Hello,

We run robotics lessons for children of ten and over, and our pupils already have M5StickC controllers. We need a palm-sized mecanum-wheel rover that drives straight, drives sideways and turns on the spot. We expect to take 10,000 a year.

The controller is 48 x 24 x 14 mm, with an eight-pin socket at 2.54 mm pitch in one short end. It must go on and off by hand, without cables. It sends its commands over I2C, and its battery pin expects a nominal 3.7 V. Two four-pin Grove sockets for sensors must stay within reach while it is fitted. Pupils will add brick beams (4.8 mm holes at 8 mm pitch) and our own plates, which take M3 screws on a 32 mm square.

Without the controller, the rover should stay within 85 x 85 x 65 mm and 250 g. It carries 100 g, controller included, at 0.15 m/s or more on desks and hard indoor floors. It should climb a 10 degree ramp, pass over the top edge, and stay put on the slope when switched off.

One charge must last a 45-minute lesson. Charging should finish overnight through the controller's own USB socket. The off switch must stop the wheels even with a controller fitted. Children must not be able to reach the battery without a tool, but our technician should be able to change it with an ordinary screwdriver. No loose wires outside, please.

We can pay up to 18 euros each, battery included and controller excluded, with tooling quoted separately. How and where you make it is up to you.

Regards

---

Sizes are in millimetres. z is height above the floor, +y is the front and x runs along the axles.

**1. What the ramp and the lesson ask of the drive**

The rover is budgeted at 217 g, so it weighs 317 g loaded.
- On 10 degrees the pull is 0.317 x 9.81 x sin 10° = 0.54 N. At a wheel radius of 18.5 that is 10.0 mN·m. If only two wheels grip, each needs 5.0 mN·m.
- An N20-size motor with 118:1 gearing is estimated at 8 mN·m rated, 20 mN·m at stall and 105 rpm. That gives 105/60 x π x 0.037 = 0.20 m/s.
- At rated torque a motor draws about 0.4 x 8/20 = 0.16 A. Four motors and 0.15 A for the controller take 0.79 A. A 900 mAh cell then lasts about 1.1 h.

Encoders would hold a straighter line, but the price aim rules them out. The base runs its motors open loop, and alone it could drift off its heading. The driving library that we supply for the controller therefore reads the controller's own gyroscope and corrects the wheel speeds on the way. That library is still to be written.

**2. Four motors inside 85 mm of width**

Straight N20 gear motors are about 24 long without the shaft. Two end to end take 48, and two wheels of 23.5 bring the width to 95. That is too wide.

Worm gear motors stand upright instead, and each takes only 10 of width. The two gearboxes of an axle sit 2.2 apart, the track is 50.4 and the rover is 75.6 wide. The worm's lead angle is atan(0.2/2.6) = 4.4°, so it locks itself and no brake is needed.

These gearboxes are bought open. The 8.4 between their plates could catch a child's hair and let dust in, so a folded strip of stainless steel, 0.3 thick, covers the front, rear and underside of each. Its legs stand between the plates, with slits of 0.05 beside them, and a bead in each leg snaps in over a pillar. They stay 0.25 clear of the saddle's flange, which must pass them when the cell is changed.

Wheels of 37 on a wheelbase of 38 leave 1 between front and rear. Their radius also sets the ground clearance, because the motors stand on the axle height and carry the deck up with them.

**3. The only place for the cell**

The 18350 pack is 18.5 in diameter and 36 long. Lying down, it fits neither the 26 between front and rear gearboxes nor the 28.6 between left and right wheels. It therefore stands upright in the middle.

A closed ABS cup, the saddle, holds it from below. The cup has 1.8 walls, runs about 1 clear of the wheels and ends 5.6 above the floor. The ramp's top edge needs 19 x tan 5° = 1.7. A foam pad, squeezed from 3 to 2, presses the cell against a 1.2 plastic roof that separates it from the board.

**4. A wheel that closes over six skewed pins**

A roller 22.1 long at 45°, with its axis 13.5 from the axle, covers atan(22.1/2 x sin 45° / 13.5) = 30° to each side. Six rollers therefore close the circle. Eight could be shorter, but a rover would need 32 rollers, cores and pins instead of 24, and the price decides for six.

The pins point in six directions, so two discs with plain holes can't be pushed together over them.
- The inner disc has drilled blind holes that grip the pins' knurled ends.
- The outer disc has flared seats that open along the axle, so it goes straight on.
- One screw in the hub closes the wheel, and a snap cap covers it.

TPU grips the floor, but it would also drag on pins and discs. Each tread is moulded over an acetal core that stands 0.2 proud at both ends, so the core does the rubbing. With half the loaded weight on one roller, its 1.5 pin sees 1.55 x 22.8/4 = 8.8 N·mm, or 27 MPa.

**5. Pressing wheels on without loading the solder**

Each wheel is pressed on its D-shaft, which saves a clip or screw. That push must not reach the motor's soldered tabs.
- Six crush ribs, 0.12 tight at the top, grip each motor can in its pocket.
- An M1.6 screw ties each gearbox to a leg of the frame near axle height. Its head clears the wheel by 0.6.
- A fin on the saddle stands between the two gearboxes of each axle and carries the push across to an anvil on the far side.

There is no suspension. One moulded frame sets all four pocket depths.

**6. A deck for controller, bricks and plates**

The controller lies on ledges at z 51.9, which is 2.1 above the board. It slides onto eight horizontal pins with its tail raised about 2 degrees, then drops in front of the switch, which keeps it on the pins. The Grove sockets stand beside it, 0.2 clear at their catches. The wings carry six brick holes in rows 48 apart, and four brass M3 inserts on the 32 square.

**7. One board and three leads**

The motor tabs are soldered straight through the board, so the motors need no wires. The cell's three leads are the only cables, and they end in a keyed plug under the board.

Four stalled motors draw 1.6 A. With the controller's feed that is 1.75 A through a 2 A plug. A full cell at 4.2 V makes it 1.6 x 4.2/3.7 + 0.15 = 1.97 A, and the 2 A holds for AWG 24 wire, while the leads are AWG 26. They must become AWG 24, and the processor must cut stalls short. The slide switch is rated at 0.5 A, so it only commands a load switch. Off, the motor bridges have no supply and the processor is held in reset. A current limiter and a diode feed the controller's battery pin, so the two cells are never in parallel.

**Making, at 10,000 a year**

- Frame, saddle, discs and caps: injection-moulded ABS. At this volume moulding serves the price aim. It asks for draft (0.6° on tall faces) and fairly even walls. The frame needs two slides for the feet of its legs, and the cap two for its barbs.
- Pin holes in the inner discs: drilled, because moulding them would take six angled core pulls.
- Roller cores: moulded acetal. Treads: TPU moulded over them.
- Roller pins: stainless wire, cut and chamfered in one blow, knurled at one end and tumbled.
- Gearbox covers: stainless strip, stamped, deburred and folded, because fingers can reach the edges.
- Pad: die-cut closed-cell foam.
- Board: four-layer FR4, 1.2 thick.
- Bought: gear motors, cell with protection board and thermistor, connectors, switch, inserts and screws.

**Assembly**

1. Melt the four inserts into the frame.
2. Press the motors up into their pockets and screw each to its leg. Snap a cover onto each gearbox from below.
3. Lay in the populated board, fit its four screws, then solder the motor tabs.
4. Put the cell up into its bay and plug it in. Fit the saddle, with the pad in it, using two screws.
5. Build each wheel: pins into the inner disc, rollers onto the pins, outer disc, hub screw, cap.
6. Press the wheels on, like hands on the diagonals, with an anvil behind the opposite shaft or wheel.

To change the cell, remove the saddle's two screws from below. It comes off with the wheels on.

**Check against the brief**

| Target | Verdict |
|---|---|
| 85 x 85 x 65 | Met: 75.6 x 75 x 57.6 |
| 250 g | 217 g budget; to be weighed |
| Straight, sideways, turning | A motor for each wheel, like hands on the diagonals, and the heading corrected by the controller's gyroscope; library to be written, driving to be tested |
| 100 g at 0.15 m/s | 0.20 m/s from estimated motor speed; to be tested |
| 10° ramp | Torque 5.0 against an estimated 8 mN·m, clearance 5.6 against 1.7; grip to be tested |
| Stays put when off | Worm locks at 4.4°; to be tested |
| 45 minutes | About 1.1 h by estimate; to be tested |
| Overnight charge | 900 mAh / 250 mA = 3.6 h plus the final taper; to be tested |
| Off stops the wheels | Met: the bridges lose their supply |
| Battery behind a tool, changeable | Tool needed: met, two small cross-recess screws. Drawing the cell's plug with the wheels on is to be tested |
| No wires outside | Met: the cell's leads loop under a wing, behind a guard |
| Controller, Grove, brick and M3 interfaces | Sizes met; a plate across the rails needs spacers. Docking by hand is to be tested. The latches of Grove plugs face the fitted controller, and only 0.6 is left beside each socket, too little for a finger. The sockets must be turned round, and the board's ears widened, because the solder tails would then overhang them by 0.4. Order of the dock pins to be checked on a controller before boards are ordered. I2C is wired through the dock. Behind its diode the battery pin gets about 0.3 V less than the 3.7 V asked: a switch with less drop, which also blocks the way back, must replace the diode, or the controller be shown to run on that |
| 18 euros | Not costed, nor is what the four gearbox covers add. Piece price and the separate tooling quote are due before release. Moulding, six rollers, wire pins, pressed wheels and no encoders serve it |

Weak spots that remain:
- Without encoders the rover can still drift off a straight line, because the gyroscope sees it turn but not slip sideways. The drift that remains is to be tested.
- Fine dust can still pass the slits beside the gearbox covers.
- Only the press fit holds the wheels on. Its pull-off force, once the ABS has relaxed, is to be worked out; if it is low, a screw or clip must be added.
- With no suspension, one wheel can lift on an uneven floor. The pocket depths need a tolerance that keeps all four down on a flat desk.
- Charging works only with the switch on.
- The controller runs its own cell down before the base takes over.
- The wall at the corner of the blind pin holes is only about 0.4, and must be thickened if the pressed pins crack it.
- The cap's hooks have 0.05 of room to latch, so the cap needs a firm thumb. Moulding scatter can use that up, so the windows' upper edges must be raised.

design.py (build123d, millimetres) builds the pieces and their assembly, and ends with product, the parts list, where each made piece names the folder of its shop programs. Its other words: bodies: what moves as one, the first standing still; joins: how the copies of a body hold; joints: a tree, each at 0 in the pose drawn; couples: gears, screws, belts and cables; rolls: how it runs on the floor; cables: drawn only; order: each copy with the way it comes from, and how far; show: about six seconds of the product at work; along: threaded on before the wire is fixed; yearly: how many are made in a year; spec: the ratings, loads, sizes and flows of such a product; drives: what moves each axis; tools: tool points with their payload. Part 1 of 2:

FILE: design.py
"""A palm-sized base on four mecanum wheels. +y is the front (dock), +x the right side."""
import math
from functools import cache

from build123d import *


# ---- Layout
WHEEL_D = 37
AXLE_Z = WHEEL_D / 2
WHEELBASE = 38
TRACK = 50.4
DECK_Z = 49
DRAFT = 0.6  # degrees, on all tall moulded faces
PIN_DRAFT = 0.8  # on round bosses and core pins
LEAD_IN = 0.3
# name: side (x), end (y), angle of the first roller from the top, turning about +x
WHEELS = {"front left": (-1, 1, 61), "front right": (1, 1, 40), "rear right": (1, -1, 18), "rear left": (-1, -1, 25)}

# ---- Frame
WALL = 1.8
BODY_X, BODY_Y, BODY_Z = 13.5, 26.9, 33.5  # half width, half length, underside
END_X, CORNER_Y = 12, 24.6  # ends of the body's corner chamfers
WING_X, WING_Y, WING_Z = 28, 23.8, 41.5
WING_TIP_Y = 13.6  # half length of the wing's outer face
WING_R, EDGE_R, CORNER_R = 2.5, 0.4, 1
BRICK_PITCH, BRICK_ROWS = 8, 48  # LEGO Technic pin holes
BRICK_D, BRICK_BORE_D, BRICK_BORE = 4.8, 6.4, 0.8
BEAM_X, BEAM_Y = 20.2, 11.8  # the solid strip round the brick holes
INSERT_PITCH, INSERT_D, INSERT_L, INSERT_SUNK = 32, 4, 4, 0.2
INSERT_BOSS_D, SCALLOP_D = 7, 6.4
RAIL_X, RAIL_Z, LEDGE_Z = 13.8, 52.5, 51.9  # the channel's walls, and the ledge that carries the controller
# The bay takes an M5StickC, 48 x 24, which lies on the ledge over its whole length and clears the chips.
# It goes on nose first, its tail 2 degrees up over the switch, and drops in front of the switch, which keeps it on the pins.
BAY_X, BAY_REAR_Y = 12.2, 22.4
CHANNEL_X, BULGE_X, BULGE_Y = 11, 10.1, (10, 13.8, 15.3)
PORT_GAP_Y = 8.9
HORN_Y, HORN_Z, HORN_FOOT_Y, HORN_IN_X = 28.3, 56.2, 22.2, 11.1
HOOD_Y, HOOD_Z, HOOD_FOOT_Y, HOOD_IN_Y = 29.2, 54.7, 24.6, 27.7
CHIN_Z = 45.3  # hood and horns run back into the body from here, at 45 degrees
END_WALL_Y = 25.5  # inner face of the wall at the switch
NOTCH_X, PANEL_DEPTH = 4.8, 0.2
POCKET_PLAY, CRUSH, CRUSH_RIB, CRUSH_Y, CRUSH_RAMP = 0.08, 0.12, 0.8, 2.7, 1.2  # motor pockets; six ribs grip each can
LEG_T, LEG_ROOT_Y, LEG_NECK_Y, LEG_TOE_Y = 1.3, 6.5, 9.5, 16.4  # a leg beside each gearbox, which is screwed to its foot
LEG_GAP, LEG_SWELL, FOOT_H, FOOT_HOLE_D, NOSE_ROOM_D = 0.2, 0.5, 4.6, 1.9, 7
WINDOW_X, WINDOW_Y = 8.8, 14.3  # openings under the board for motor tabs and pins
CELL_BAY_X, CELL_BAY_Y, LEAD_NOTCH_Y = 11.6, 11.4, 2.8
WELL_X, WELL_Y, WELL_DEPTH, EAR_WELL_Y, ROOF_T = 11, 9.2, 2, 6, 1.2  # the room for the parts under the board; its floor is the roof over the cell
POST_X, POST_Y, POST_Z = 19, 4.9, 31.5  # the guards between the wheels; the right one stands before the cell's plug and lead
BOSS_D, PILOT_D, PILOT_DEPTH = 3.8, 1.4, 5.8  # for ST1.7 screws
SCREW_HOLE_D = 2
BOARD_SCREW_D, BOARD_SCREW_L, WAFER_D, WAFER_H = 1.7, 5, 3.4, 0.5
BOARD_SCREWS = [(x * 7.8, y * 11.6) for y in (1, -1) for x in (-1, 1)]
SADDLE_SCREWS, SADDLE_PEGS = ([(way * 8, way * end * 11) for way in (1, -1)] for end in (1, -1))
CORINGS, CORING_D = [(0, y) for y in (-24.3, -13.8, 13.8, 24.3)], 2.1  # thin the walls between the motors

# ---- Cell and its holder
CELL_D, CELL_L = 18.5, 36  # an 18350 with welded tabs, insulated and sleeved; the pad takes 0.5 more or less in length
STRIP_X, STRIP_W, STRIP_L = 11, 4.5, 26  # its protection board, under the sleeve
TAPE_X, TAPE_W, TAPE_L = 10.6, 4, 3  # where its three leads come out
WIRE_D, WIRE_X, WIRE_PITCH, WIRE_LOOP_Z = 1, 9.9, 1.2, 34.4  # AWG 26
PAD_D, PAD_T, PAD_SQUEEZE = CELL_D, 3, 1  # the foam presses the cell against the roof with about 10 N
CELL_PLAY, SADDLE_EDGE, SADDLE_X, SADDLE_Y = 0.2, 1.5, 10.4, 12.8
PEG_D, PEG_L = 1.3, 2
FIN_Y, FIN_Z, FIN_PLAY, WEB_T = 21.5, (15, 30.5), 0.03, 1.6  # a fin between each two gearboxes bears the push when the wheels are pressed on
SOCKET_X, SOCKET_L, SOCKET_W, SOCKET_H, SOCKET_WALL = 16.1, 9.9, 5, 6.6, 0.7  # JST B3B-PH-SM4-TB, under the board's right ear
SOCKET_PITCH, SOCKET_PIN, SOCKET_TAIL, SOCKET_FLOOR, SOCKET_LUG_Y = 2, 0.5, 5, 1.7, 4.4
PLUG_L, PLUG_W, PLUG_H, PLUG_KEY = 6.8, 3.5, 6.8, 3.4  # JST PHR-3

# ---- Board and what stands on it
BOARD_T, BOARD_SUNK = 1.2, 0.4  # it lies in a shallow recess of the deck
BOARD_Z = DECK_Z - BOARD_SUNK
BOARD_TOP = BOARD_Z + BOARD_T
BOARD_PLAY = 0.25
EAR_X, EAR_R = 18.8, 1
TONGUE_Y, TONGUE_R = 26.3, 0.5  # the board runs on into the notch, under the switch
MOTOR_HOLE_D = 5
DOCK_PITCH, DOCK_PINS, DOCK_PIN = 2.54, 8, 0.64  # M5StickC hat socket
DOCK_Y, DOCK_TIP_Y, DOCK_Z = 26.3, 22.6, 53.7
DOCK_BAR_W, DOCK_BAR_H = 2.4, 1.5  # a low bar, which the controller passes over
PORT_X, PORT_L, PORT_W, PORT_H = 15, 12, 4.8, 7.8  # HY2.0-4P (Grove)
PORT_PITCH, PORT_PINS, PORT_TAIL, PORT_LUG_Y = 2, 4, 4.2, 5.6
SWITCH_Y, SWITCH_L, SWITCH_W, SWITCH_H = -24.2, 8.4, 3, 3.8
SWITCH_PITCH, SWITCH_PIN_Y, SWITCH_TRAVEL = 2, 2.6, 2
SWITCH_LEVER, SWITCH_LEVER_L = 1.6, 2
LEAD_L = 2.1  # through-hole leads, below the board's top

# ---- N20 worm gear motor, about its output shaft (+x), motor upward
MOTOR_X = 6.1
GEARBOX_W, GEARBOX_T, GEARBOX_L, GEARBOX_FOOT = 12, 10, 18, 4
PLATE_T, BLOCK_T, PILLAR_D = 0.8, 2, 2.2
PILLAR_Y, PILLAR_Z = 4.5, -2.5
PILLARS = [(-PILLAR_Y, PILLAR_Z), (PILLAR_Y, PILLAR_Z)]
MOTOR_SCREW_D, MOTOR_SCREW_PITCH, MOTOR_SCREW_L = 1.6, 0.35, 4  # the pillars are tapped M1.6
PLATE_SCREW_D, PLATE_SCREW_Z = 2.4, 12.5  # a flush screw holds each plate to the end block
COVER_T, COVER_PLAY, COVER_BEAD, COVER_BEND = 0.3, 0.05, 0.25, 0.2  # our own cover over the gearbox's open sides
CAN_SLOT_Y, CAN_SLOT_W, CAN_SLOT_L, CAN_SLOT_Z, END_CAP_INSET = 1.6, 0.6, 5, 8.5, 0.2
CAN_L, CAN_WALL, END_CAP_T, MAGNET_T = 15, 0.4, 1.2, 1.1
CAN_Z = GEARBOX_L - GEARBOX_FOOT
MOTOR_TOP = CAN_Z + CAN_L
MOTOR_BOSS_D, MOTOR_BOSS_H = 4.6, 1.2
MOTOR_TAB_Y, MOTOR_TAB_W, MOTOR_TAB_T, MOTOR_TAB_L = 3.7, 1.3, 0.3, 3
ROTOR_D, ROTOR_SHAFT_D = 6.6, 1
WORM_D, WORM_Z, WORM_TURNS, WORM_MODULE = 3, 6.9, 7, 0.2
WORM_WHEEL_TEETH, PINION_TEETH, GEAR_TEETH = 18, 9, 23
FIRST_MODULE, SECOND_MODULE = 0.25, 0.3
SPUR_RATIO = GEAR_TEETH / PINION_TEETH
RATIO = WORM_WHEEL_TEETH * SPUR_RATIO**2  # 118:1
MIDDLE_ANGLE = 75  # the middle gear's place, from +y toward +z
SPINDLE_D, RUN = 1, 0.03
SHAFT_D, SHAFT_FLAT, SHAFT_L, BUSH_D, BUSH_H = 3, 2.5, 8, 4, 0.6
WHEEL_RPM, RATED_NM, STALL_NM = 105, 0.008, 0.020  # estimates for this size of motor, on 3.7 V less the drop in the bridge

# ---- Wheel, about its middle plane, z outward
ROLLERS, ROLLER_ANGLE = 6, 45
ROLLER_D, ROLLER_END_D, ROLLER_L, ROLLER_EDGE = 10, 6, 22.1, 0.5
ROLLER_R = (WHEEL_D - ROLLER_D) / 2
PIN_D, PIN_L, PIN_CHAMFER, ROLLER_BORE = 1.5, 25.5, 0.3, 1.6
PIN_SHIFT, PIN_KNURL_D, PIN_KNURL_L = 0.25, 1.56, 1.4  # each pin's knurled end is pressed into the inner disc, which holds it at its angle until the wheel is closed
PIN_HOLE_D, PIN_HOLE_DEPTH, PIN_HOLE_SINK, DRILL_POINT = PIN_D, 1.45, 0.15, 118
SEAT_FLARE, SEAT_SKIN = 0.45, 0.5  # the outer disc's seats are flared to find the pins
CORE_D, CORE_L, CORE_NOSE_D, COLLAR_D, COLLAR_L = 3.6, 22.5, 3, 5, 2  # the roller's acetal core stands 0.2 proud of the tread at each end
ROLLER_END_PLAY, ROLLER_SIDE_PLAY, PIN_PLAY = 0.15, 0.35, 0.12  # at each end and side
DISC_D, TOOTH_Z, WEB_Z, BACK_Z, SCOOP_Z = 34.8, 6.7, 8.9, 10.9, 10.2
RIM_IN_D, DISC_EDGE = 26, 0.9
TOOTH_CORE_R, TOOTH_CORE_D, TOOTH_CORE_ANGLE = 14.6, 3, -9  # corings under the cap
HUB_D, HUB_IN_D, HUB_BOSS_D, HUB_RIB, HUB_JOINT_Z, HUB_FLOOR = 15, 11, 6, 1.2, 1, 1.5
NOSE_D, NOSE_L, SPIGOT_L, SPIGOT_WALL, FIT = 6, 2.2, 2.5, 1.2, 0.1
HUB_PILOT_D, HUB_PILOT_DEPTH, HUB_SCREW_HOLE_D = 1.8, 5.7, 2.5  # for an ST2.2 screw
BORE_PLAY, GRIP_RIB_D, GRIP_RIB_L, GRIP = 0.05, 0.8, 5, 0.1  # three crush ribs in the D bore grip the shaft
CAP_D, CAP_T, CAP_FLAT_D, CAP_RIM_T, CAP_EDGE = 34.2, 1.7, 22, 1.2, 0.6
FACET_R, FACET_DEPTH, CAP_SKIN = 8.2, 1.5, 1.1  # the hollow three-sided pyramid
GROOVES, GROOVE_PITCH, GROOVE_W, GROOVE_FLOOR = 3, 2, 0.9, 0.9
CUP_D, CAP_SPIGOT_L, KEY_W, KEY_H, CAP_ROOM_D, CAP_ROOM = 11.3, 3, 1.5, 0.6, 20.4, 0.5
HOOK_W, HOOK_T, HOOK_L, HOOK_RAMP, HOOK_SLIT, BARB = 3, 1, 6.8, 1, 1, 0.35  # the cap's two snap hooks, strained by less than 1.5 % on the way in

UP = (Align.CENTER, Align.CENTER, Align.MIN)
DOWN = (Align.CENTER, Align.CENTER, Align.MAX)
SLOPE = math.tan(math.radians(DRAFT))
MOTORS = [(side * MOTOR_X, end * WHEELBASE / 2) for side, end, _ in WHEELS.values()]
INSERTS = [(side * INSERT_PITCH / 2, end * INSERT_PITCH / 2) for side, end, _ in WHEELS.values()]
UNDER_DECK_Z = DECK_Z - WALL
OPENING_Z = BOARD_Z - WELL_DEPTH
ROOF_Z = OPENING_Z - ROOF_T
PAD_Z = ROOF_Z - CELL_L + PAD_SQUEEZE - PAD_T
SEAT_Z = AXLE_Z + MOTOR_TOP
BARB_Z = HOOK_L + 3 * FIT
FOOT_X, FOOT_Y, FOOT_Z = MOTOR_X + GEARBOX_T / 2, WHEELBASE / 2 - PILLAR_Y, AXLE_Z + PILLAR_Z  # the mouth of a gearbox's inner pillar
LEG_Y = (WHEELBASE - GEARBOX_W) / 2 - LEG_GAP
FOOT_TOP = FOOT_Z + FOOT_H / 2


def both_sides(right):
    """A closed outline from its right half, listed from the rear to the front."""
    return [*right, *((-x, y) for x, y in reversed(right))]


def four_ways(quarter):
    """A closed outline from its front right quarter, listed toward the front."""
    return both_sides([*((x, -y) for x, y in reversed(quarter)), *quarter])


def prism(outline, z0, z1, lean=0.0):
    """An outline at z0, extruded to z1. It narrows toward z1 by lean degrees of draft, or widens if lean is negative."""
    with BuildPart() as part:
        with BuildSketch(Plane.XY.offset(z0)):
            Polygon(*outline, align=None)
        extrude(amount=z1 - z0)
        if lean:
            sides = [face for face in part.faces() if abs(face.normal_at().Z) < 0.5]
            draft(sides, Plane((0, 0, z0), z_dir=(0, 0, z1 - z0)), lean)
    return part.part


def block(x, y, z0, z1, lean=0.0):
    """A drafted block between two values of x and two of y."""
    return prism([(x[0], y[0]), (x[1], y[0]), (x[1], y[1]), (x[0], y[1])], z0, z1, lean)


def post(d, z0, z1, lean=PIN_DRAFT):
    """A round boss or core pin on the z axis, d across at z0, narrowing toward z1."""
    far = d / 2 - abs(z1 - z0) * math.tan(math.radians(lean))
    with BuildPart() as part:
        with BuildSketch(Plane.XZ):
            Polygon((0, z0), (d / 2, z0), (far, z1), (0, z1), align=None)
        revolve(axis=Axis.Z)
    return part.part


def mouth(d, z, way, size=LEAD_IN):
    """The lead-in chamfer of a hole that starts at z and runs along way (1 or -1)."""
    return post(d + 2 * size, z, z + way * (size + 0.1), 45)


def upright(edge):
    """True for an edge that runs along the pull, give or take the draft."""
    return abs(edge.tangent_at(0.5).Z) > 0.99


def flatted(d, across):
    """The section of an N20 can: a circle with two flats."""
    with BuildSketch() as section:
        Circle(d / 2)
        Rectangle(across, d + 1, mode=Mode.INTERSECT)
    return section.sketch.face()


# ================================================================ Frame


def motor_pocket():
    """The room for the front right motor's can, with its lead-in, less six ribs: two on each flat and one on each round side."""
    bottom = POCKET_PLAY + (SEAT_Z - BODY_Z) * SLOPE
    stations = [(BODY_Z - 0.1, bottom + LEAD_IN + 0.1), (BODY_Z + LEAD_IN, bottom), (SEAT_Z, POCKET_PLAY)]
    with BuildPart() as pocket:
        loft([Pos(0, 0, z) * flatted(GEARBOX_W + 2 * play, GEARBOX_T + 2 * play) for z, play in stations], ruled=True)
        with BuildSketch(Plane.XZ, mode=Mode.PRIVATE) as section:
            Polygon((-CRUSH, SEAT_Z), (0, BODY_Z + CRUSH_RAMP), (1, BODY_Z), (1.5, BODY_Z), (1.5, SEAT_Z), align=None)
        rib = extrude(section.sketch, amount=CRUSH_RIB / 2, both=True, mode=Mode.PRIVATE)
        add([Rot(0, 0, turn) * Pos(GEARBOX_T / 2, y) * rib for turn in (0, 180) for y in (-CRUSH_Y, CRUSH_Y)], mode=Mode.SUBTRACT)
        add([Rot(0, 0, turn) * Pos(GEARBOX_W / 2, 0) * rib for turn in (90, 270)], mode=Mode.SUBTRACT)
        # the rib above the leg's foot runs on into the corner, so that the core passes the foot, which is its lead-in
        with BuildSketch(Plane.XZ.offset(CRUSH_Y - CRUSH_RIB / 2)):
            with Locations((GEARBOX_T / 2, 0)):
                Polygon((-CRUSH, SEAT_Z), (0, BODY_Z + CRUSH_RAMP), (0, BODY_Z - 1), (1.5, BODY_Z - 1), (1.5, SEAT_Z), align=None)
        extrude(amount=GEARBOX_W / 2, mode=Mode.SUBTRACT)
    return pocket.part


def leg_face(z):
    """The x of a leg's drafted inner face, which meets the gearbox at the top of the foot."""
    return FOOT_X + (FOOT_TOP - z) * SLOPE


def leg():
    """The front right leg. Its foot lies flat on the gearbox's outer plate, clear of the wheel's nose."""
    sole, outside = FOOT_Z - FOOT_H / 2, FOOT_X + LEG_T
    with BuildPart() as part:
        with BuildSketch(Plane.YZ.offset(leg_face(ROOF_Z))):
            Polygon((LEG_ROOT_Y, BODY_Z), (LEG_NECK_Y, sole), (LEG_TOE_Y, sole), (LEG_TOE_Y, FOOT_TOP), (LEG_Y, FOOT_TOP), (LEG_Y, BODY_Z), align=None)
            with Locations((WHEELBASE / 2, AXLE_Z)):
                Circle(NOSE_ROOM_D / 2, mode=Mode.SUBTRACT)
            with Locations((FOOT_Y, FOOT_Z)):
                Circle(FOOT_HOLE_D / 2, mode=Mode.SUBTRACT)
        extrude(amount=2 * LEG_T)
        with BuildSketch(Plane.XZ):
            inside = [(leg_face(BODY_Z), BODY_Z), (leg_face(sole + LEAD_IN), sole + LEAD_IN), (leg_face(sole) + LEAD_IN, sole)]
            Polygon(*inside, (outside, sole), (outside, FOOT_TOP), (outside + LEG_SWELL, BODY_Z), align=None)
        extrude(amount=WHEELBASE, both=True, mode=Mode.INTERSECT)
    return part.part


def four_corners(part):
    """A feature of the front right corner, mirrored into all four."""
    pair = [part, mirror(part, about=Plane.XZ, mode=Mode.PRIVATE)]
    return [*pair, *(Rot(0, 0, 180) * one for one in pair)]


def deck_openings():
    """The well for the parts under the board, open under each ear, and the openings for the motor tabs, the switch pins and the dock pins."""
    dock_x, dock_y = DOCK_PITCH * DOCK_PINS / 2, DOCK_Y - 1.5
    return [
        prism(four_ways([(POST_X, EAR_WELL_Y), (WELL_X, EAR_WELL_Y), (WELL_X, WELL_Y)]), OPENING_Z, BOARD_Z),
        block((-WINDOW_X, WINDOW_X), (-END_WALL_Y + 0.5, -WINDOW_Y), OPENING_Z, BOARD_Z),
        prism(both_sides([(WINDOW_X, WINDOW_Y), (WINDOW_X, dock_y), (dock_x, dock_y), (dock_x, DOCK_Y + 1)]), OPENING_Z, BOARD_Z),
    ]


def wings():
    """Both wings as one slab, rounded along the slanted edges and cored from below."""
    corner_x, beyond, slant = WING_X - (WING_Y - WING_TIP_Y), 4, WALL * math.sqrt(2)
    with BuildPart() as slab:
        add(prism(four_ways([(WING_X + beyond, WING_TIP_Y - beyond), (corner_x, WING_Y)]), WING_Z, DECK_Z, DRAFT))
        fillet(slab.edges().filter_by(upright).filter_by(lambda edge: abs(edge.center().X) < WING_X), WING_R + 0.5)
        fillet(slab.edges().group_by(Axis.Z)[-1], WING_R)
        add(block((-WING_X, WING_X), (-HOOD_Y, HOOD_Y), WING_Z, DECK_Z + 1, DRAFT), mode=Mode.INTERSECT)
        for tip in (slab.faces().sort_by(Axis.X)[0], slab.faces().sort_by(Axis.X)[-1]):
            fillet([edge for edge in tip.edges() if edge.center().Z > WING_Z + 0.1], EDGE_R)
        nose_y = BEAM_Y + 2.5
        nose_x = WING_X + WING_TIP_Y - slant - nose_y
        add(prism(four_ways([(BEAM_X, BEAM_Y), (nose_x, BEAM_Y), (nose_x, nose_y), (corner_x + WALL - slant, WING_Y - WALL)]), WING_Z, UNDER_DECK_Z, DRAFT), mode=Mode.SUBTRACT)
        with Locations(*INSERTS):
            add(post(INSERT_BOSS_D, UNDER_DECK_Z, WING_Z + 1))
    return slab.part


def motor_body():
    """The block that takes the four motors and the cell."""
    with BuildPart() as body:
        add(prism(four_ways([(BODY_X, CORNER_Y), (END_X, BODY_Y)]), RAIL_Z, BODY_Z, DRAFT))
        fillet(body.edges().filter_by(upright), CORNER_R)
        split(bisect_by=Plane.XY.offset(DECK_Z), keep=Keep.BOTTOM)
    return body.part


def ear_room():
    """The gap in each rail, and the recess in each wing, for the ears of the board."""
    return block((-EAR_X - BOARD_PLAY, EAR_X + BOARD_PLAY), (-PORT_GAP_Y, PORT_GAP_Y), BOARD_Z, HORN_Z, -DRAFT)


def channel_walls():
    """The two rails with their horns, and the hood round the dock, before the channel is cut."""
    run = CHIN_Z - WING_Z
    with BuildPart() as rails:
        with BuildSketch(Plane.YZ):
            Polygon((run - HORN_Y, WING_Z), (HOOD_Y - run, WING_Z), (HOOD_Y + 1, CHIN_Z + 1), (HOOD_Y + 1, HOOD_Z), (HOOD_IN_Y - 0.3, HOOD_Z), (HOOD_FOOT_Y, RAIL_Z),
                    (-HORN_FOOT_Y, RAIL_Z), (-HORN_Y - 1, HORN_Z + (HORN_Z - RAIL_Z) / (HORN_Y - HORN_FOOT_Y)), (-HORN_Y - 1, CHIN_Z + 1), align=None)
        extrude(amount=RAIL_X + 1, both=True)
        add(block((-RAIL_X, RAIL_X), (-HORN_Y, HOOD_Y), WING_Z, HORN_Z + 1, DRAFT), mode=Mode.INTERSECT)
        add(ear_room(), mode=Mode.SUBTRACT)
        add(block((-WING_X, WING_X), (WALL - WING_Y, WING_Y - WALL), WING_Z, UNDER_DECK_Z, DRAFT), mode=Mode.SUBTRACT)
        seen = rails.edges().filter_by(lambda edge: edge.center().Z > DECK_Z and edge.bounding_box().size.X < 1)
        fillet([*seen, rails.edges().group_by(Axis.Z)[-1][0], rails.edges().filter_by(Axis.X).filter_by(lambda edge: edge.center().Z > RAIL_Z).sort_by(Axis.Y)[-1]], EDGE_R)
    return rails.part


def between_horns():
    """The room behind the rear wall, between the horns."""
    return block((-HORN_IN_X, HORN_IN_X), (-2 * HORN_Y, -BODY_Y), RAIL_Z, BODY_Z - 1, -DRAFT)


@cache
def make_frame():
    top = HORN_Z + 1
    with BuildPart() as frame:
        add(wings())
        add(motor_body())
        add(channel_walls())
        add(between_horns(), mode=Mode.SUBTRACT)

        # channel for the board, ledge for the controller, notch for the switch
        near, far, ramp = BULGE_Y
        side = [(BAY_X, PORT_GAP_Y - 0.5), (BULGE_X, near), (BULGE_X, far), (CHANNEL_X, ramp)]
        rear = [(CHANNEL_X, -END_WALL_Y), *((x, -y) for x, y in reversed(side))]
        with BuildPart(mode=Mode.SUBTRACT) as channel:
            add(prism(both_sides([*rear, *side, (CHANNEL_X, HOOD_IN_Y)]), BOARD_Z, top, -DRAFT))
            fillet(channel.edges().filter_by(upright).filter_by(lambda edge: abs(edge.center().Y) > HORN_FOOT_Y), CORNER_R)
        add(ear_room(), mode=Mode.SUBTRACT)
        add(block((-HORN_IN_X, HORN_IN_X), (-HORN_Y - 1, -HORN_FOOT_Y + 1), RAIL_Z, top, -DRAFT), mode=Mode.SUBTRACT)
        with BuildPart(mode=Mode.SUBTRACT) as bay:
            with BuildSketch(Plane.YZ):
                Polygon((-BAY_REAR_Y, LEDGE_Z), (HOOD_IN_Y - 0.9, LEDGE_Z), (HOOD_IN_Y - 0.8, top), (LEDGE_Z - top - BAY_REAR_Y, top), align=None)
            extrude(amount=BAY_X, both=True)
            fillet(bay.edges().filter_by(upright).group_by(Axis.Y)[-1], 2 * CORNER_R)
        add(block((-NOTCH_X, NOTCH_X), (-HORN_Y, -HORN_FOOT_Y), BOARD_Z, top, -DRAFT), mode=Mode.SUBTRACT)
        with Locations((0, PANEL_DEPTH)):
            add(between_horns() & block((-NOTCH_X, NOTCH_X), (-40, 0), BODY_Z - 1, BOARD_Z + 0.01), mode=Mode.SUBTRACT)

        # inserts and brick holes
        with Locations(*INSERTS):
            add(post(SCALLOP_D, DECK_Z, top, -DRAFT), mode=Mode.SUBTRACT)
            add(post(INSERT_D, DECK_Z, DECK_Z - INSERT_SUNK - INSERT_L), mode=Mode.SUBTRACT)
            add(post(INSERT_D - 0.8, DECK_Z, WING_Z), mode=Mode.SUBTRACT)
            add(mouth(INSERT_D, DECK_Z, -1), mode=Mode.SUBTRACT)
        with GridLocations(BRICK_ROWS, BRICK_PITCH, 2, 3):
            waist = (DECK_Z + WING_Z) / 2
            add([post(BRICK_D, waist, DECK_Z, -PIN_DRAFT), post(BRICK_D, waist, WING_Z, -PIN_DRAFT)], mode=Mode.SUBTRACT)
            add(post(BRICK_BORE_D, DECK_Z, DECK_Z - BRICK_BORE), mode=Mode.SUBTRACT)
            add(post(BRICK_BORE_D, WING_Z, WING_Z + BRICK_BORE), mode=Mode.SUBTRACT)

        # bay for the upright cell between the motor pairs, its screw bosses, the notch for its lead, and the two guards
        step, inside = LEG_ROOT_Y - 1, leg_face(ROOF_Z)
        add(prism(four_ways([(CELL_BAY_X, step - 1), (inside, step), (inside, CELL_BAY_Y)]), ROOF_Z, BODY_Z, -DRAFT), mode=Mode.SUBTRACT)
        with Locations(*BOARD_SCREWS, *SADDLE_SCREWS, *SADDLE_PEGS):
            add(post(BOSS_D, ROOF_Z, BODY_Z))
        add(block((WELL_X - 1, BODY_X + 1), (-LEAD_NOTCH_Y, LEAD_NOTCH_Y), BODY_Z, WING_Z, DRAFT), mode=Mode.SUBTRACT)
        with PolarLocations(0, 2):
            add(block((POST_X, POST_X + WALL), (-POST_Y, POST_Y), UNDER_DECK_Z, POST_Z, DRAFT))

        # pockets and legs for the motors
        add(four_corners(Pos(MOTOR_X, WHEELBASE / 2) * motor_pocket()), mode=Mode.SUBTRACT)
        add(four_corners(leg()))

        add(deck_openings(), mode=Mode.SUBTRACT)
        with Locations(*BOARD_SCREWS):
            add([post(PILOT_D, BOARD_Z, BOARD_Z - PILOT_DEPTH), mouth(PILOT_D, BOARD_Z, -1)], mode=Mode.SUBTRACT)
        with Locations(*SADDLE_PEGS):
            add([post(PEG_D + FIT, BODY_Z, BODY_Z + PILOT_DEPTH), mouth(PEG_D + FIT, BODY_Z, 1)], mode=Mode.SUBTRACT)
        with Locations(*SADDLE_SCREWS):
            add([post(PILOT_D, BODY_Z, BODY_Z + PILOT_DEPTH), mouth(PILOT_D, BODY_Z, 1)], mode=Mode.SUBTRACT)
        with Locations(*CORINGS):
            add(post(CORING_D, BODY_Z, OPENING_Z - WALL), mode=Mode.SUBTRACT)
    return frame.part


def round_cell(wall):
    """The room for the cell, with a channel on either side for its protection board, grown by a wall."""
    grown, floor = CELL_PLAY + wall, PAD_Z - wall
    x, y = STRIP_X + grown, STRIP_W / 2 + grown
    with BuildPart() as room:
        add([post(CELL_D + 2 * grown, floor, BODY_Z, -DRAFT), block((-x, x), (-y, y), floor, BODY_Z, -DRAFT)])
    return room.part


@cache
def make_saddle():
    """The lower housing: a closed cup that holds the cell between the gearboxes, away from the wheels, with a fin between each two of them."""
    low, high = FIN_Z
    with BuildPart() as saddle:
        add(round_cell(WALL))
        fillet(saddle.edges().group_by(Axis.Z)[0], SADDLE_EDGE)
        with BuildSketch(Plane.XY.offset(BODY_Z)):
            RectangleRounded(2 * SADDLE_X, 2 * SADDLE_Y, CORNER_R)
        extrude(amount=-WALL)
        with BuildPart(mode=Mode.PRIVATE) as fin:
            half = MOTOR_X - GEARBOX_T / 2 - FIN_PLAY
            add(block((-half, half), (0, FIN_Y), low, high, DRAFT))
            chamfer(fin.edges().group_by(Axis.Z)[-1].filter_by(Axis.Y), LEAD_IN)
            split(bisect_by=Plane.XZ.offset(-SADDLE_Y), keep=Keep.BOTTOM)
        with BuildPart(mode=Mode.PRIVATE) as web:
            add(block((-WEB_T / 2, WEB_T / 2), (0, FIN_Y), BODY_Z - WALL, low, DRAFT))
            split(bisect_by=Plane.XZ.offset(-SADDLE_Y), keep=Keep.TOP)
        with PolarLocations(0, 2):
            add([fin.part, web.part])
        add(round_cell(0), mode=Mode.SUBTRACT)
        add(mouth(CELL_D + 2 * (CELL_PLAY + (BODY_Z - PAD_Z) * SLOPE), BODY_Z, -1, 0.5), mode=Mode.SUBTRACT)
        with Locations(*SADDLE_PEGS):
            add([post(PEG_D, BODY_Z, BODY_Z + PEG_L - LEAD_IN, 0), post(PEG_D, BODY_Z + PEG_L - LEAD_IN, BODY_Z + PEG_L, 45)])
        with Locations(*SADDLE_SCREWS):
            add(post(SCREW_HOLE_D, BODY_Z, BODY_Z - WALL, 0), mode=Mode.SUBTRACT)
    return saddle.part


@cache
def make_pad():
    """The foam disc under the cell, before it is squeezed."""
    with BuildPart() as pad:
        Cylinder(PAD_D / 2, PAD_T, align=UP)
    return pad.part


@cache
def make_gearbox_cover():
    """A folded steel strip, in the gear motor's coordinates. Its legs stand between the plates, and a bead in each snaps in over a pillar."""
    foot, face, half = -GEARBOX_FOOT, PILLAR_Y + PILLAR_D / 2 + COVER_PLAY, INSIDE - COVER_PLAY
    bead = [(face, PILLAR_Z + 0.4), (face - COVER_BEAD, PILLAR_Z + 0.7), (face - COVER_BEAD, PILLAR_Z + 1.1), (face, PILLAR_Z + 1.4)]
    inner = [*bead, (face, CAN_Z - BLOCK_T - COVER_PLAY)]
    outer = [(face + COVER_T, foot - COVER_T), *((y + COVER_T, z) for y, z in inner)]
    with BuildPart() as cover:
        with BuildSketch(Plane.YZ.offset(-half)):
            Polygon(*both_sides([*outer, *reversed(inner), (face, foot)]), align=None)
        extrude(amount=2 * half)
        for row, r in ((1, COVER_BEND), (0, COVER_BEND + COVER_T)):  # inside, then outside of the two folds
            fillet(cover.edges().filter_by(Axis.X).group_by(Axis.Z)[row], r)
        add(block((0.1 - HALF_T, HALF_T - 0.1), (0.5 - face, face - 0.5), foot - COVER_T, foot))  # the wider floor lies against the plates
    return cover.part


# ================================================================ Board

DOCK_XS = [(k - (DOCK_PINS - 1) / 2) * DOCK_PITCH for k in range(DOCK_PINS)]
PORT_YS = [(k - (PORT_PINS - 1) / 2) * PORT_PITCH for k in range(PORT_PINS)]
SWITCH_LUG_X = SWITCH_L / 2 - 0.15
DOCK_HOLE_D, SWITCH_HOLE_D = 1, 0.8
SOCKET_YS = [-SOCKET_PITCH, 0, SOCKET_PITCH]
MOTOR_TAB_SLOT, LUG_SLOT = (1.7, 0.6), (0.6, 1.2)  # plated slots, along x and y


def board_outline():
    near, far, ramp = BULGE_Y
    edge, waist, ear = CHANNEL_X - BOARD_PLAY, BULGE_X - BOARD_PLAY, PORT_GAP_Y - 0.3
    side = [(EAR_X, ear), (waist + 1.2, ear), (waist, near - 0.3), (waist, far + 0.1), (edge, ramp + 0.1)]
    tongue, rear = NOTCH_X - BOARD_PLAY, BOARD_PLAY - END_WALL_Y
    with BuildSketch() as outline:
        Polygon(*both_sides([(tongue, -TONGUE_Y), (tongue, rear), (edge, rear), *((x, -y) for x, y in reversed(side)), *side, (edge, HOOD_IN_Y - BOARD_PLAY)]), align=None)
        fillet([v for v in outline.vertices() if abs(v.X) > EAR_X - 0.1 or abs(v.Y) > HORN_FOOT_Y and abs(v.X) > NOTCH_X], EAR_R)
        fillet([v for v in outline.vertices() if abs(v.X) < NOTCH_X], TONGUE_R)
    return outline.sketch


@cache
def make_board():
    with BuildPart() as board:
        with BuildSketch():
            add(board_outline())
            with Locations(*MOTORS):
                Circle(MOTOR_HOLE_D / 2, mode=Mode.SUBTRACT)
                with GridLocations(0, 2 * MOTOR_TAB_Y, 1, 2):
                    SlotOverall(*MOTOR_TAB_SLOT, mode=Mode.SUBTRACT)
            with Locations(*BOARD_SCREWS):
                Circle(SCREW_HOLE_D / 2, mode=Mode.SUBTRACT)
            with Locations(*[(x, DOCK_Y) for x in DOCK_XS]):
                Circle(DOCK_HOLE_D / 2, mode=Mode.SUBTRACT)
            with Locations((0, SWITCH_Y)):
                with GridLocations(2 * SWITCH_LUG_X, 0, 2, 1):
                    SlotOverall(*LUG_SLOT[::-1], rotation=90, mode=Mode.SUBTRACT)
            with Locations((0, SWITCH_Y + SWITCH_PIN_Y)):
                with GridLocations(SWITCH_PITCH, 0, 3, 1):
                    Circle(SWITCH_HOLE_D / 2, mode=Mode.SUBTRACT)
        extrude(amount=BOARD_T)
    return board.part


# ================================================================ Wheel


def roller_place(k=0):
    """Where roller k of a right-handed wheel lies: its own z is its axis."""
    return Rot(0, 0, k * 360 / ROLLERS) * Pos(ROLLER_R, 0, 0) * Rot(-ROLLER_ANGLE, 0, 0)


SEAT_S = CORE_L / 2 + ROLLER_END_PLAY  # along a roller's axis, from its middle to the face of a disc


def trough(r, s, flare=0.0):
    """A U across the roller's axis at s, round toward the disc and open toward the wheel's middle; each side opens by flare in 1.5."""
    mouth_r = r + flare * 8 / 1.5
    with BuildSketch(Plane.XY.offset(s)) as section:
        with BuildLine():
            ThreePointArc((-r, 0), (0, -r), (r, 0))
            Polyline((r, 0), (mouth_r, 8), (-mouth_r, 8), (-r, 0))
        make_face()
    return section.sketch.face()


@cache
def roller_room():
    """What one roller takes out of a disc."""
    with BuildPart() as scoop:
        add(roller_place() * Solid.make_loft([trough(ROLLER_D / 2 + 0.6, 3.5).outer_wire(), trough(ROLLER_END_D / 2 + ROLLER_SIDE_PLAY, SEAT_S).outer_wire()], ruled=True))
        split(bisect_by=Plane.XY.offset(SCOOP_Z), keep=Keep.BOTTOM)
    return scoop.part


@cache
def pin_hole():
    """The inner disc's blind hole, drilled on the roller's axis; the pin seats on the drill's cone."""
    with BuildPart() as hole:
        add([post(PIN_HOLE_D, SEAT_S - 1, SEAT_S + PIN_HOLE_DEPTH, 0), mouth(PIN_HOLE_D, SEAT_S, 1, PIN_HOLE_SINK)])
        with Locations((0, 0, SEAT_S + PIN_HOLE_DEPTH)):
            Cone(PIN_HOLE_D / 2, 0, PIN_HOLE_D / 2 / math.tan(math.radians(DRILL_POINT / 2)), align=UP)
    return hole.part


@cache
def pin_seat():
    """The outer disc's seat. It opens along the axle with a flared mouth, and its end wall keeps the pin from lifting out."""
    end = PIN_L / 2 - PIN_SHIFT
    tip = (end + PIN_D / 2 - PIN_CHAMFER) * math.sin(math.radians(ROLLER_ANGLE)) + PIN_PLAY
    with BuildPart() as seat:
        add(roller_place() * Solid.extrude(trough(PIN_D / 2 + 0.02, SEAT_S - 1, SEAT_FLARE), (0, 0, end + PIN_PLAY - SEAT_S + 1)))
        add(block((0, DISC_D), (0, tip), 0, BACK_Z), mode=Mode.INTERSECT)
        add(post(DISC_D - 2 * SEAT_SKIN, 0, BACK_Z, 0), mode=Mode.INTERSECT)
    return seat.part


def disc():
    """The saw-toothed rim and dished web that both discs share."""
    with BuildPart() as part:
        with BuildSketch(Plane.XZ):
            lean = (BACK_Z - TOOTH_Z) * SLOPE
            Polygon((0, WEB_Z), (RIM_IN_D / 2 - 2, WEB_Z), (RIM_IN_D / 2, TOOTH_Z), (DISC_D / 2, TOOTH_Z), (DISC_D / 2 - lean, BACK_Z), (0, BACK_Z), align=None)
        revolve(axis=Axis.Z)
        with PolarLocations(0, ROLLERS):
            add(roller_room(), mode=Mode.SUBTRACT)
    return part.part


def back_edge(part):
    return part.edges().filter_by(GeomType.CIRCLE).group_by(Axis.Z)[-1].sort_by(SortBy.RADIUS)[-1]


SHAFT_TIP_Z = TRACK / 2 - MOTOR_X - GEARBOX_T / 2 - SHAFT_L  # from the wheel's middle, toward the motor


@cache
def moulded_inner_disc():
    """The driven disc with the hub, right-handed and before it is drilled; +z is toward the motor."""
    nose = BACK_Z + NOSE_L
    with BuildPart() as inner:
        add(disc())
        fillet(back_edge(inner), DISC_EDGE)
        add(post(HUB_D + 0.35, WEB_Z, -HUB_JOINT_Z))
        add(post(HUB_IN_D, -HUB_JOINT_Z, WEB_Z), mode=Mode.SUBTRACT)
        add(mouth(HUB_IN_D, -HUB_JOINT_Z, 1), mode=Mode.SUBTRACT)
        add(post(HUB_BOSS_D + 0.3, WEB_Z, -HUB_JOINT_Z))
        with PolarLocations(0, 3):
            add(block((1, HUB_D / 2 - 0.6), (-HUB_RIB / 2, HUB_RIB / 2), -HUB_JOINT_Z, WEB_Z, -DRAFT))
        add(post(NOSE_D, BACK_Z, nose, 2))
        with BuildPart(mode=Mode.SUBTRACT):  # the D bore for the N20's 3 mm shaft
            flat = SHAFT_FLAT - SHAFT_D / 2
            add(post(SHAFT_D + 2 * BORE_PLAY, SHAFT_TIP_Z, nose, -DRAFT))
            add(block((flat + BORE_PLAY, SHAFT_D), (-SHAFT_D, SHAFT_D), SHAFT_TIP_Z, nose, DRAFT), mode=Mode.SUBTRACT)
            rib_top = SHAFT_TIP_Z + GRIP_RIB_L
            for turn, reach in ((0, flat), (120, SHAFT_D / 2), (240, SHAFT_D / 2)):
                with Locations(Rot(0, 0, turn) * Pos(reach - GRIP + GRIP_RIB_D / 2, 0)):
                    add([post(GRIP_RIB_D, SHAFT_TIP_Z, rib_top, 0), post(GRIP_RIB_D, rib_top, rib_top + 1, 15)], mode=Mode.SUBTRACT)
        add(post(SHAFT_D + 2 * LEAD_IN, nose, nose - 0.9, 45), mode=Mode.SUBTRACT)
        add([post(HUB_PILOT_D, -HUB_JOINT_Z, HUB_PILOT_DEPTH - HUB_JOINT_Z), mouth(HUB_PILOT_D, -HUB_JOINT_Z, 1)], mode=Mode.SUBTRACT)
    return inner.part


@cache
def make_inner_disc_rh():
    with BuildPart() as inner:
        add(moulded_inner_disc())
        add([roller_place(k) * pin_hole() for k in range(ROLLERS)], mode=Mode.SUBTRACT)
    return inner.part


@cache
def make_inner_disc_lh():
    with BuildPart() as inner:
        add(mirror(make_inner_disc_rh(), about=Plane.XZ, mode=Mode.PRIVATE))
    return inner.part


def hook_windows():
    """Two windows in the wall of the outer disc's cup; the cap's hooks catch under their upper edges, and a pin frees them from outside."""
    with BuildPart() as windows:
        add(block((-HOOK_W / 2 - 0.2, HOOK_W / 2 + 0.2), (-HUB_D / 2 - 1, HUB_D / 2 + 1), HUB_JOINT_Z, BACK_Z - HOOK_L + FIT / 2, 1))
        add(post(CUP_D - 0.4, HUB_JOINT_Z, BACK_Z, -PIN_DRAFT), mode=Mode.SUBTRACT)
    return windows.part


@cache
def make_outer_disc_rh():
    """The disc that closes the wheel; its slotted spigot sits in the hub, astride the three ribs."""
    floor, spigot, tip = HUB_JOINT_Z + HUB_FLOOR, HUB_IN_D - 3 * FIT, HUB_JOINT_Z - SPIGOT_L
    with BuildPart() as outer:
        add(disc())
        fillet(back_edge(outer), 0.3)
        with PolarLocations(0, ROLLERS):
            add(pin_seat(), mode=Mode.SUBTRACT)
        add(post(HUB_D + 0.15, WEB_Z, HUB_JOINT_Z))
        add([post(spigot, HUB_JOINT_Z, tip + LEAD_IN, 0), post(spigot, tip + LEAD_IN, tip, 45)])
        add(post(spigot - 2 * SPIGOT_WALL, HUB_JOINT_Z, tip, 0), mode=Mode.SUBTRACT)
        with PolarLocations(0, 3):
            add(block((1, HUB_D / 2 + 1), (-(HUB_RIB + FIT) / 2, (HUB_RIB + FIT) / 2), HUB_JOINT_Z, tip, -3), mode=Mode.SUBTRACT)
        add([post(CAP_ROOM_D, BACK_Z, BACK_Z - CAP_ROOM, 0), mouth(CUP_D, BACK_Z - CAP_ROOM, -1), post(CUP_D, BACK_Z, floor)], mode=Mode.SUBTRACT)
        add(hook_windows(), mode=Mode.SUBTRACT)
        add(block((0, CUP_D / 2 + KEY_H + 0.1), (-KEY_W / 2 - FIT, KEY_W / 2 + FIT), BACK_Z, WEB_Z + 0.2), mode=Mode.SUBTRACT)
        add(post(HUB_SCREW_HOLE_D, floor, HUB_JOINT_Z, 0), mode=Mode.SUBTRACT)
        with PolarLocations(TOOTH_CORE_R, ROLLERS, start_angle=TOOTH_CORE_ANGLE):
            add(post(TOOTH_CORE_D, BACK_Z, WEB_Z + 0.2, 5), mode=Mode.SUBTRACT)
    return outer.part


@cache
def make_outer_disc_lh():
    with BuildPart() as outer:
        add(mirror(make_outer_disc_rh(), about=Plane.XZ, mode=Mode.PRIVATE))
    return outer.part


def pyramid(apex_z, top_z):
    """A three-sided pyramid on its tip, with the slope of the cap's facets and one corner toward +x."""
    corner = 2 * FACET_R * (top_z - apex_z) / FACET_DEPTH
    base = Wire.make_polygon([Vector(corner, 0, top_z).rotate(Axis.Z, 120 * k) for k in range(3)])
    return Solid.make_loft([Vertex(0, 0, apex_z), base], ruled=True)


@cache
def make_cap():
    """A shallow dome with a hollow pyramid in the middle and three grooves along each of its sides."""
    apex, spigot = CAP_T - FACET_DEPTH - 0.05, CUP_D - 2 * FIT
    barb = CUP_D - 2 * HOOK_L * math.tan(math.radians(PIN_DRAFT)) + 2 * BARB
    with BuildPart() as cap:
        with BuildSketch(Plane.XZ) as profile:
            with BuildLine():
                Polyline((CAP_D / 2 - 0.05, CAP_RIM_T), (CAP_D / 2, 0), (0, 0), (0, CAP_T), (CAP_FLAT_D / 2, CAP_T))
                TangentArc((CAP_FLAT_D / 2, CAP_T), (CAP_D / 2 - 0.05, CAP_RIM_T), tangent=(1, 0))
            make_face()
            fillet(profile.vertices().sort_by(Axis.X)[-2], CAP_EDGE)
        revolve(axis=Axis.Z)
        bore = post(spigot - 2 * HOOK_T, 0, -BARB_Z - HOOK_RAMP, -DRAFT)
        with BuildPart():  # the keyed ring that centres the cap
            add(post(spigot, 0, -CAP_SPIGOT_L))
            add([bore, block((-HOOK_W / 2 - HOOK_SLIT, HOOK_W / 2 + HOOK_SLIT), (-CUP_D, CUP_D), 0, -CAP_SPIGOT_L, -DRAFT)], mode=Mode.SUBTRACT)
            add(block((CUP_D / 2 - 0.5, CUP_D / 2 + KEY_H), (-KEY_W / 2, KEY_W / 2), 0, WEB_Z + 0.4 - BACK_Z))
        with BuildPart():  # a hook in each gap of the ring, with a square ledge and a ramp of 27 degrees
            add([post(spigot, 0, -BARB_Z), post(barb, -HOOK_L, -BARB_Z, 0), post(barb, -BARB_Z, -BARB_Z - HOOK_RAMP, 27)])
            add(bore, mode=Mode.SUBTRACT)
            add(block((-HOOK_W / 2, HOOK_W / 2), (-CUP_D, CUP_D), 0, -BARB_Z - HOOK_RAMP, DRAFT), mode=Mode.INTERSECT)
        add(pyramid(apex - CAP_SKIN, 0))
        add(pyramid(apex, CAP_T + 0.05), mode=Mode.SUBTRACT)
        with PolarLocations(0, 3, start_angle=60):
            for k in range(GROOVES):
                start = FACET_R + k * GROOVE_PITCH
                add(block((start, start + GROOVE_W), (-CAP_D / 2, CAP_D / 2), GROOVE_FLOOR, CAP_T + 0.1, -3), mode=Mode.SUBTRACT)
    return cap.part


@cache
def make_roller_core():
    """The sleeve that runs on the pin and bears on the discs; its collar keys the tread."""
    with BuildPart() as core:
        with BuildSketch(Plane.XZ):
            end, neck = CORE_L / 2, COLLAR_L / 2
            bore = ROLLER_BORE / 2 + end * SLOPE
            half = [(COLLAR_D / 2, neck), (CORE_D / 2 + 0.1, neck), (CORE_D / 2, ROLLER_L / 2), (CORE_NOSE_D / 2, end), (bore + FIT, end), (bore, end - LEAD_IN)]
            Polygon(*((r, -z) for r, z in reversed(half)), *half, (ROLLER_BORE / 2, 0), align=None)
        revolve(axis=Axis.Z)
    return core.part


@cache
def make_roller():
    """The tread, moulded over the core: a barrel whose outline follows the wheel's rolling circle."""
    with BuildPart() as roller:
        with BuildSketch(Plane.XZ) as profile:
            with BuildLine():
                ThreePointArc((ROLLER_END_D / 2, -ROLLER_L / 2), (ROLLER_D / 2, 0), (ROLLER_END_D / 2, ROLLER_L / 2))
                Polyline((ROLLER_END_D / 2, ROLLER_L / 2), (CORE_NOSE_D / 2, ROLLER_L / 2), (CORE_NOSE_D / 2, -ROLLER_L / 2), (ROLLER_END_D / 2, -ROLLER_L / 2))
            make_face()
            fillet(profile.vertices().group_by(Axis.X)[-1], ROLLER_EDGE)
        revolve(axis=Axis.Z)
        add(make_roller_core(), mode=Mode.SUBTRACT)
    return roller.part


@cache
def make_pin():
    """Its end at -z has a rolled knurl, drawn over the crests."""
    with BuildPart() as pin:
        Cylinder(PIN_D / 2, PIN_L)
        with Locations((0, 0, -PIN_L / 2)):
            Cylinder(PIN_KNURL_D / 2, PIN_KNURL_L, align=UP)
        ends = pin.edges().filter_by(GeomType.CIRCLE).sort_by(Axis.Z)
        chamfer([ends[0], ends[-1]], PIN_CHAMFER)
    return pin.part


# ================================================================ Bought: gear motor

HALF_T = GEARBOX_T / 2
INSIDE = HALF_T - PLATE_T
MIDDLE_SPAN, FIRST_SPAN = (GEAR_TEETH + PINION_TEETH) * SECOND_MODULE / 2, (GEAR_TEETH + PINION_TEETH) * FIRST_MODULE / 2
MIDDLE_AT = (MIDDLE_SPAN * math.cos(math.radians(MIDDLE_ANGLE)), MIDDLE_SPAN * math.sin(math.radians(MIDDLE_ANGLE)))
WORM_SPAN = WORM_D / 2 - WORM_MODULE + WORM_WHEEL_TEETH * WORM_MODULE / 2
FIRST_AT = (WORM_SPAN, MIDDLE_AT[1] + math.sqrt(FIRST_SPAN**2 - (WORM_SPAN - MIDDLE_AT[0]) ** 2))
WORM_LEAD = math.pi * WORM_MODULE


def gear(teeth, module, z0, z1):
    """A spur gear with one tooth toward +x, its flanks as three straight lines."""
    r, corners = teeth * module / 2, []
    flank = [(r - 1.25 * module, 0.24), (r - 0.3 * module, 0.24), (r + 0.2 * module, 0.17), (r + 0.9 * module, 0.06)]
    for k in range(teeth):
        for radius, share in [*((a, -b) for a, b in flank), *reversed(flank)]:
            angle = 2 * math.pi * (k + share) / teeth
            corners.append((radius * math.cos(angle), radius * math.sin(angle)))
    return prism(corners, z0, z1)

@cache
def make_gearbox():
    """Two brass plates, staked to two tapped pillars and screwed to the end block, with the bush of the output shaft."""
    with BuildPart() as box:
        for x in (-HALF_T, INSIDE):
            with BuildSketch(Plane.YZ.offset(x)):
                with Locations((0, -GEARBOX_FOOT)):
                    RectangleRounded(GEARBOX_W, GEARBOX_L - BLOCK_T, 0.4, align=(Align.CENTER, Align.MIN))
                with Locations((0, CAN_Z - BLOCK_T)):
                    Rectangle(GEARBOX_W - 3, BLOCK_T, align=(Align.CENTER, Align.MIN))
                with Locations(MIDDLE_AT, FIRST_AT):
                    Circle(SPINDLE_D / 2 + RUN, mode=Mode.SUBTRACT)
            extrude(amount=PLATE_T)
        with Locations(Plane.YZ):
            with Locations(*PILLARS):
                Cylinder(PILLAR_D / 2, GEARBOX_T)
                Cylinder(MOTOR_SCREW_D / 2, GEARBOX_T, mode=Mode.SUBTRACT)
            add(post(BUSH_D, HALF_T, HALF_T + BUSH_H, 0))
            Cylinder(SHAFT_D / 2 + RUN, 2 * GEARBOX_T, mode=Mode.SUBTRACT)
        with BuildSketch(Plane.YZ.offset(HALF_T), Plane.YZ.offset(0.2 - HALF_T)):  # the rim and cross recess of each flush screw
            with Locations((0, PLATE_SCREW_Z)):
                Circle(PLATE_SCREW_D / 2 + 0.15)
                Circle(PLATE_SCREW_D / 2, mode=Mode.SUBTRACT)
                with PolarLocations(0, 2, angular_range=180):
                    Rectangle(1.4, 0.35)
        extrude(amount=-0.2, mode=Mode.SUBTRACT)
    return box.part


@cache
def make_end_block():
    with BuildPart() as end:
        add(block((-HALF_T, HALF_T), (-GEARBOX_W / 2, GEARBOX_W / 2), CAN_Z - BLOCK_T, CAN_Z))
        with PolarLocations(0, 2):
            add(block((INSIDE, HALF_T), (1.5 - GEARBOX_W / 2, GEARBOX_W / 2 - 1.5), CAN_Z - BLOCK_T, CAN_Z), mode=Mode.SUBTRACT)
        add(post(WORM_D + 1, CAN_Z - BLOCK_T, CAN_Z, 0), mode=Mode.SUBTRACT)
    return end.part


@cache
def make_motor_can():
    """The drawn steel can with its front bearing and two magnets, which two dents in each flat hold apart."""
    inside = flatted(GEARBOX_W - 2 * CAN_WALL, GEARBOX_T - 2 * CAN_WALL)
    with BuildPart() as can:
        extrude(Pos(0, 0, CAN_Z) * flatted(GEARBOX_W, GEARBOX_T), amount=CAN_L - END_CAP_T)
        extrude(Pos(0, 0, CAN_Z + CAN_WALL) * inside, amount=CAN_L, mode=Mode.SUBTRACT)
        with BuildSketch(Plane.XY.offset(CAN_Z + 2)):
            add(inside)
            Circle(ROTOR_D / 2 + 0.3, mode=Mode.SUBTRACT)
            Rectangle(GEARBOX_W, 2 * MAGNET_T, mode=Mode.SUBTRACT)
        extrude(amount=8)
        with BuildSketch(Plane.YZ.offset(HALF_T), Plane.YZ.offset(0.15 - HALF_T)):
            with Locations((-CAN_SLOT_Y, CAN_Z + CAN_SLOT_Z), (CAN_SLOT_Y, CAN_Z + CAN_SLOT_Z)):
                SlotOverall(CAN_SLOT_L, CAN_SLOT_W, rotation=90)
        extrude(amount=-0.15, mode=Mode.SUBTRACT)
        add(post(WORM_D + 1, CAN_Z - 1, CAN_Z + CAN_WALL, 0))
        add(post(ROTOR_SHAFT_D + 2 * RUN, CAN_Z - 1, CAN_Z + 1, 0), mode=Mode.SUBTRACT)
    return can.part


@cache
def make_motor_tabs():
    with BuildPart() as tabs:
        with Locations((0, MOTOR_TAB_Y, MOTOR_TOP - END_CAP_T - 2), (0, -MOTOR_TAB_Y, MOTOR_TOP - END_CAP_T - 2)):
            Box(MOTOR_TAB_W, MOTOR_TAB_T, MOTOR_TAB_L + END_CAP_T + 2, align=UP)
        with PolarLocations(0, 2):  # the brushes
            add(block((MOTOR_TAB_W / 2, MOTOR_TAB_W / 2 + 0.4), (-1, MOTOR_TAB_Y + MOTOR_TAB_T / 2), MOTOR_TOP - END_CAP_T - 2, MOTOR_TOP - END_CAP_T - 1))
    return tabs.part


@cache
def make_motor_end_cap():
    with BuildPart() as cap:
        extrude(Pos(0, 0, MOTOR_TOP - END_CAP_T) * flatted(GEARBOX_W - 2 * END_CAP_INSET, GEARBOX_T - 2 * END_CAP_INSET), amount=END_CAP_T)
        chamfer(cap.edges().group_by(Axis.Z)[-1], END_CAP_INSET)
        add(post(MOTOR_BOSS_D, MOTOR_TOP, MOTOR_TOP + MOTOR_BOSS_H, 0))
        add(post(ROTOR_SHAFT_D + 2 * RUN, MOTOR_TOP - END_CAP_T, MOTOR_TOP + 0.6, 0), mode=Mode.SUBTRACT)
        add(make_motor_tabs(), mode=Mode.SUBTRACT)
    return cap.part


@cache
def make_motor_rotor():
    """Shaft, three wound poles and commutator."""
    with BuildPart() as rotor:
        add(post(ROTOR_D, CAN_Z + 2, CAN_Z + 10, 0))
        with PolarLocations(ROTOR_D / 2, 3):
            add(block((-1.6, 1), (-0.4, 0.4), CAN_Z, MOTOR_TOP), mode=Mode.SUBTRACT)
        add(post(ROTOR_D - 1.6, CAN_Z + 1, CAN_Z + 11, 0))
        add(post(MOTOR_TAB_W - 2 * RUN, CAN_Z + 11, MOTOR_TOP - END_CAP_T - 0.1, 0))
        add(post(2, CAN_Z + CAN_WALL + 0.05, CAN_Z + 1, 0))
        add(post(ROTOR_SHAFT_D, WORM_Z, MOTOR_TOP + 0.5, 0))
    return rotor.part


@cache
def make_worm():
    """A single-start worm, its thread rounded."""
    throw = 1.1 * WORM_MODULE
    with BuildPart() as worm:
        with BuildSketch(mode=Mode.PRIVATE) as section:
            with Locations((throw, 0)):
                Circle(WORM_D / 2 - throw - 0.05)
        turn = Solid.extrude_linear_with_rotation(section.sketch.face(), (0, 0, 0), (0, 0, WORM_LEAD), 360)
        add([Pos(0, 0, WORM_Z + k * WORM_LEAD) * turn for k in range(WORM_TURNS)])
        add(post(ROTOR_SHAFT_D, WORM_Z - 1, CAN_Z, 0), mode=Mode.SUBTRACT)
    return worm.part


@cache
def make_worm_wheel():
    with BuildPart() as cluster:
        add([post(SPINDLE_D, 0.1 - HALF_T, HALF_T - 0.1, 0), post(1.5, 0.05 - INSIDE, INSIDE - 0.05, 0)])
        add([gear(WORM_WHEEL_TEETH, WORM_MODULE, -0.8, 0.8), gear(PINION_TEETH, FIRST_MODULE, 1.7, INSIDE - 0.2)])
    return cluster.part


@cache
def make_middle_gear():
    with BuildPart() as cluster:
        add([post(SPINDLE_D, 0.1 - HALF_T, HALF_T - 0.1, 0), post(1.5, 0.05 - INSIDE, INSIDE - 0.05, 0)])
        add([gear(GEAR_TEETH, FIRST_MODULE, 2.1, INSIDE - 0.4), gear(PINION_TEETH, SECOND_MODULE, -1.6, 2.1)])
    return cluster.part


@cache
def make_output_shaft():
    with BuildPart() as shaft:
        add(post(SHAFT_D, 0.15 - HALF_T, HALF_T + SHAFT_L, 0))
        chamfer(shaft.edges().sort_by(Axis.Z)[-1], LEAD_IN)
        add(block((SHAFT_FLAT - SHAFT_D / 2, SHAFT_D), (-SHAFT_D, SHAFT_D), HALF_T + BUSH_H + 0.1, HALF_T + SHAFT_L), mode=Mode.SUBTRACT)
        add([gear(GEAR_TEETH, SECOND_MODULE, -1.2, 1.2), post(BUSH_D, 0.05 - INSIDE, -1.2, 0), post(SHAFT_D + 0.3, 1.2, INSIDE - 0.05, 0)])
    return shaft.part


# ================================================================ Bought: cell, connectors, switch, fasteners


@cache
def make_cell():
    """The sleeved pack, standing on z = 0: its protection board lies along -x, and its leads leave downward at +x."""
    with BuildPart() as cell:
        Cylinder(CELL_D / 2, CELL_L, align=UP)
        fillet(cell.edges().filter_by(GeomType.CIRCLE), 0.8)
        add(block((-STRIP_X, 0), (-STRIP_W / 2, STRIP_W / 2), 3, 3 + STRIP_L))
        add(block((0, TAPE_X), (-TAPE_W / 2, TAPE_W / 2), CELL_L - 1 - TAPE_L, CELL_L - 1))
    return cell.part


@cache
def make_socket_pins():
    """Three pins with their solder tails toward -x, and a solder lug at each end; they hang from the board's underside at z = 0."""
    half = SOCKET_PIN / 2
    with BuildPart() as metal:
        with Locations(*[(0, y) for y in SOCKET_YS]):
            add([block((-half, half), (-half, half), 0, 1.2 - SOCKET_H), block((-SOCKET_TAIL, -half), (-half, half), 0, -0.4)])
        with GridLocations(0, 2 * SOCKET_LUG_Y, 1, 2):
            Box(2.4, 0.3, 3, align=DOWN)
    return metal.part


@cache
def make_socket():
    """The cell's socket; a slot in its outer wall takes the plug's key."""
    with BuildPart() as socket:
        Box(SOCKET_W, SOCKET_L, SOCKET_H, align=DOWN)
        with BuildSketch(Plane.XY.offset(-SOCKET_FLOOR)):
            Rectangle(SOCKET_W - 2 * SOCKET_WALL, PLUG_L + FIT)
            Rectangle(SOCKET_W, PLUG_KEY + FIT, align=(Align.MIN, Align.CENTER))
        extrude(amount=-SOCKET_H, mode=Mode.SUBTRACT)
        add(make_socket_pins(), mode=Mode.SUBTRACT)
    return socket.part
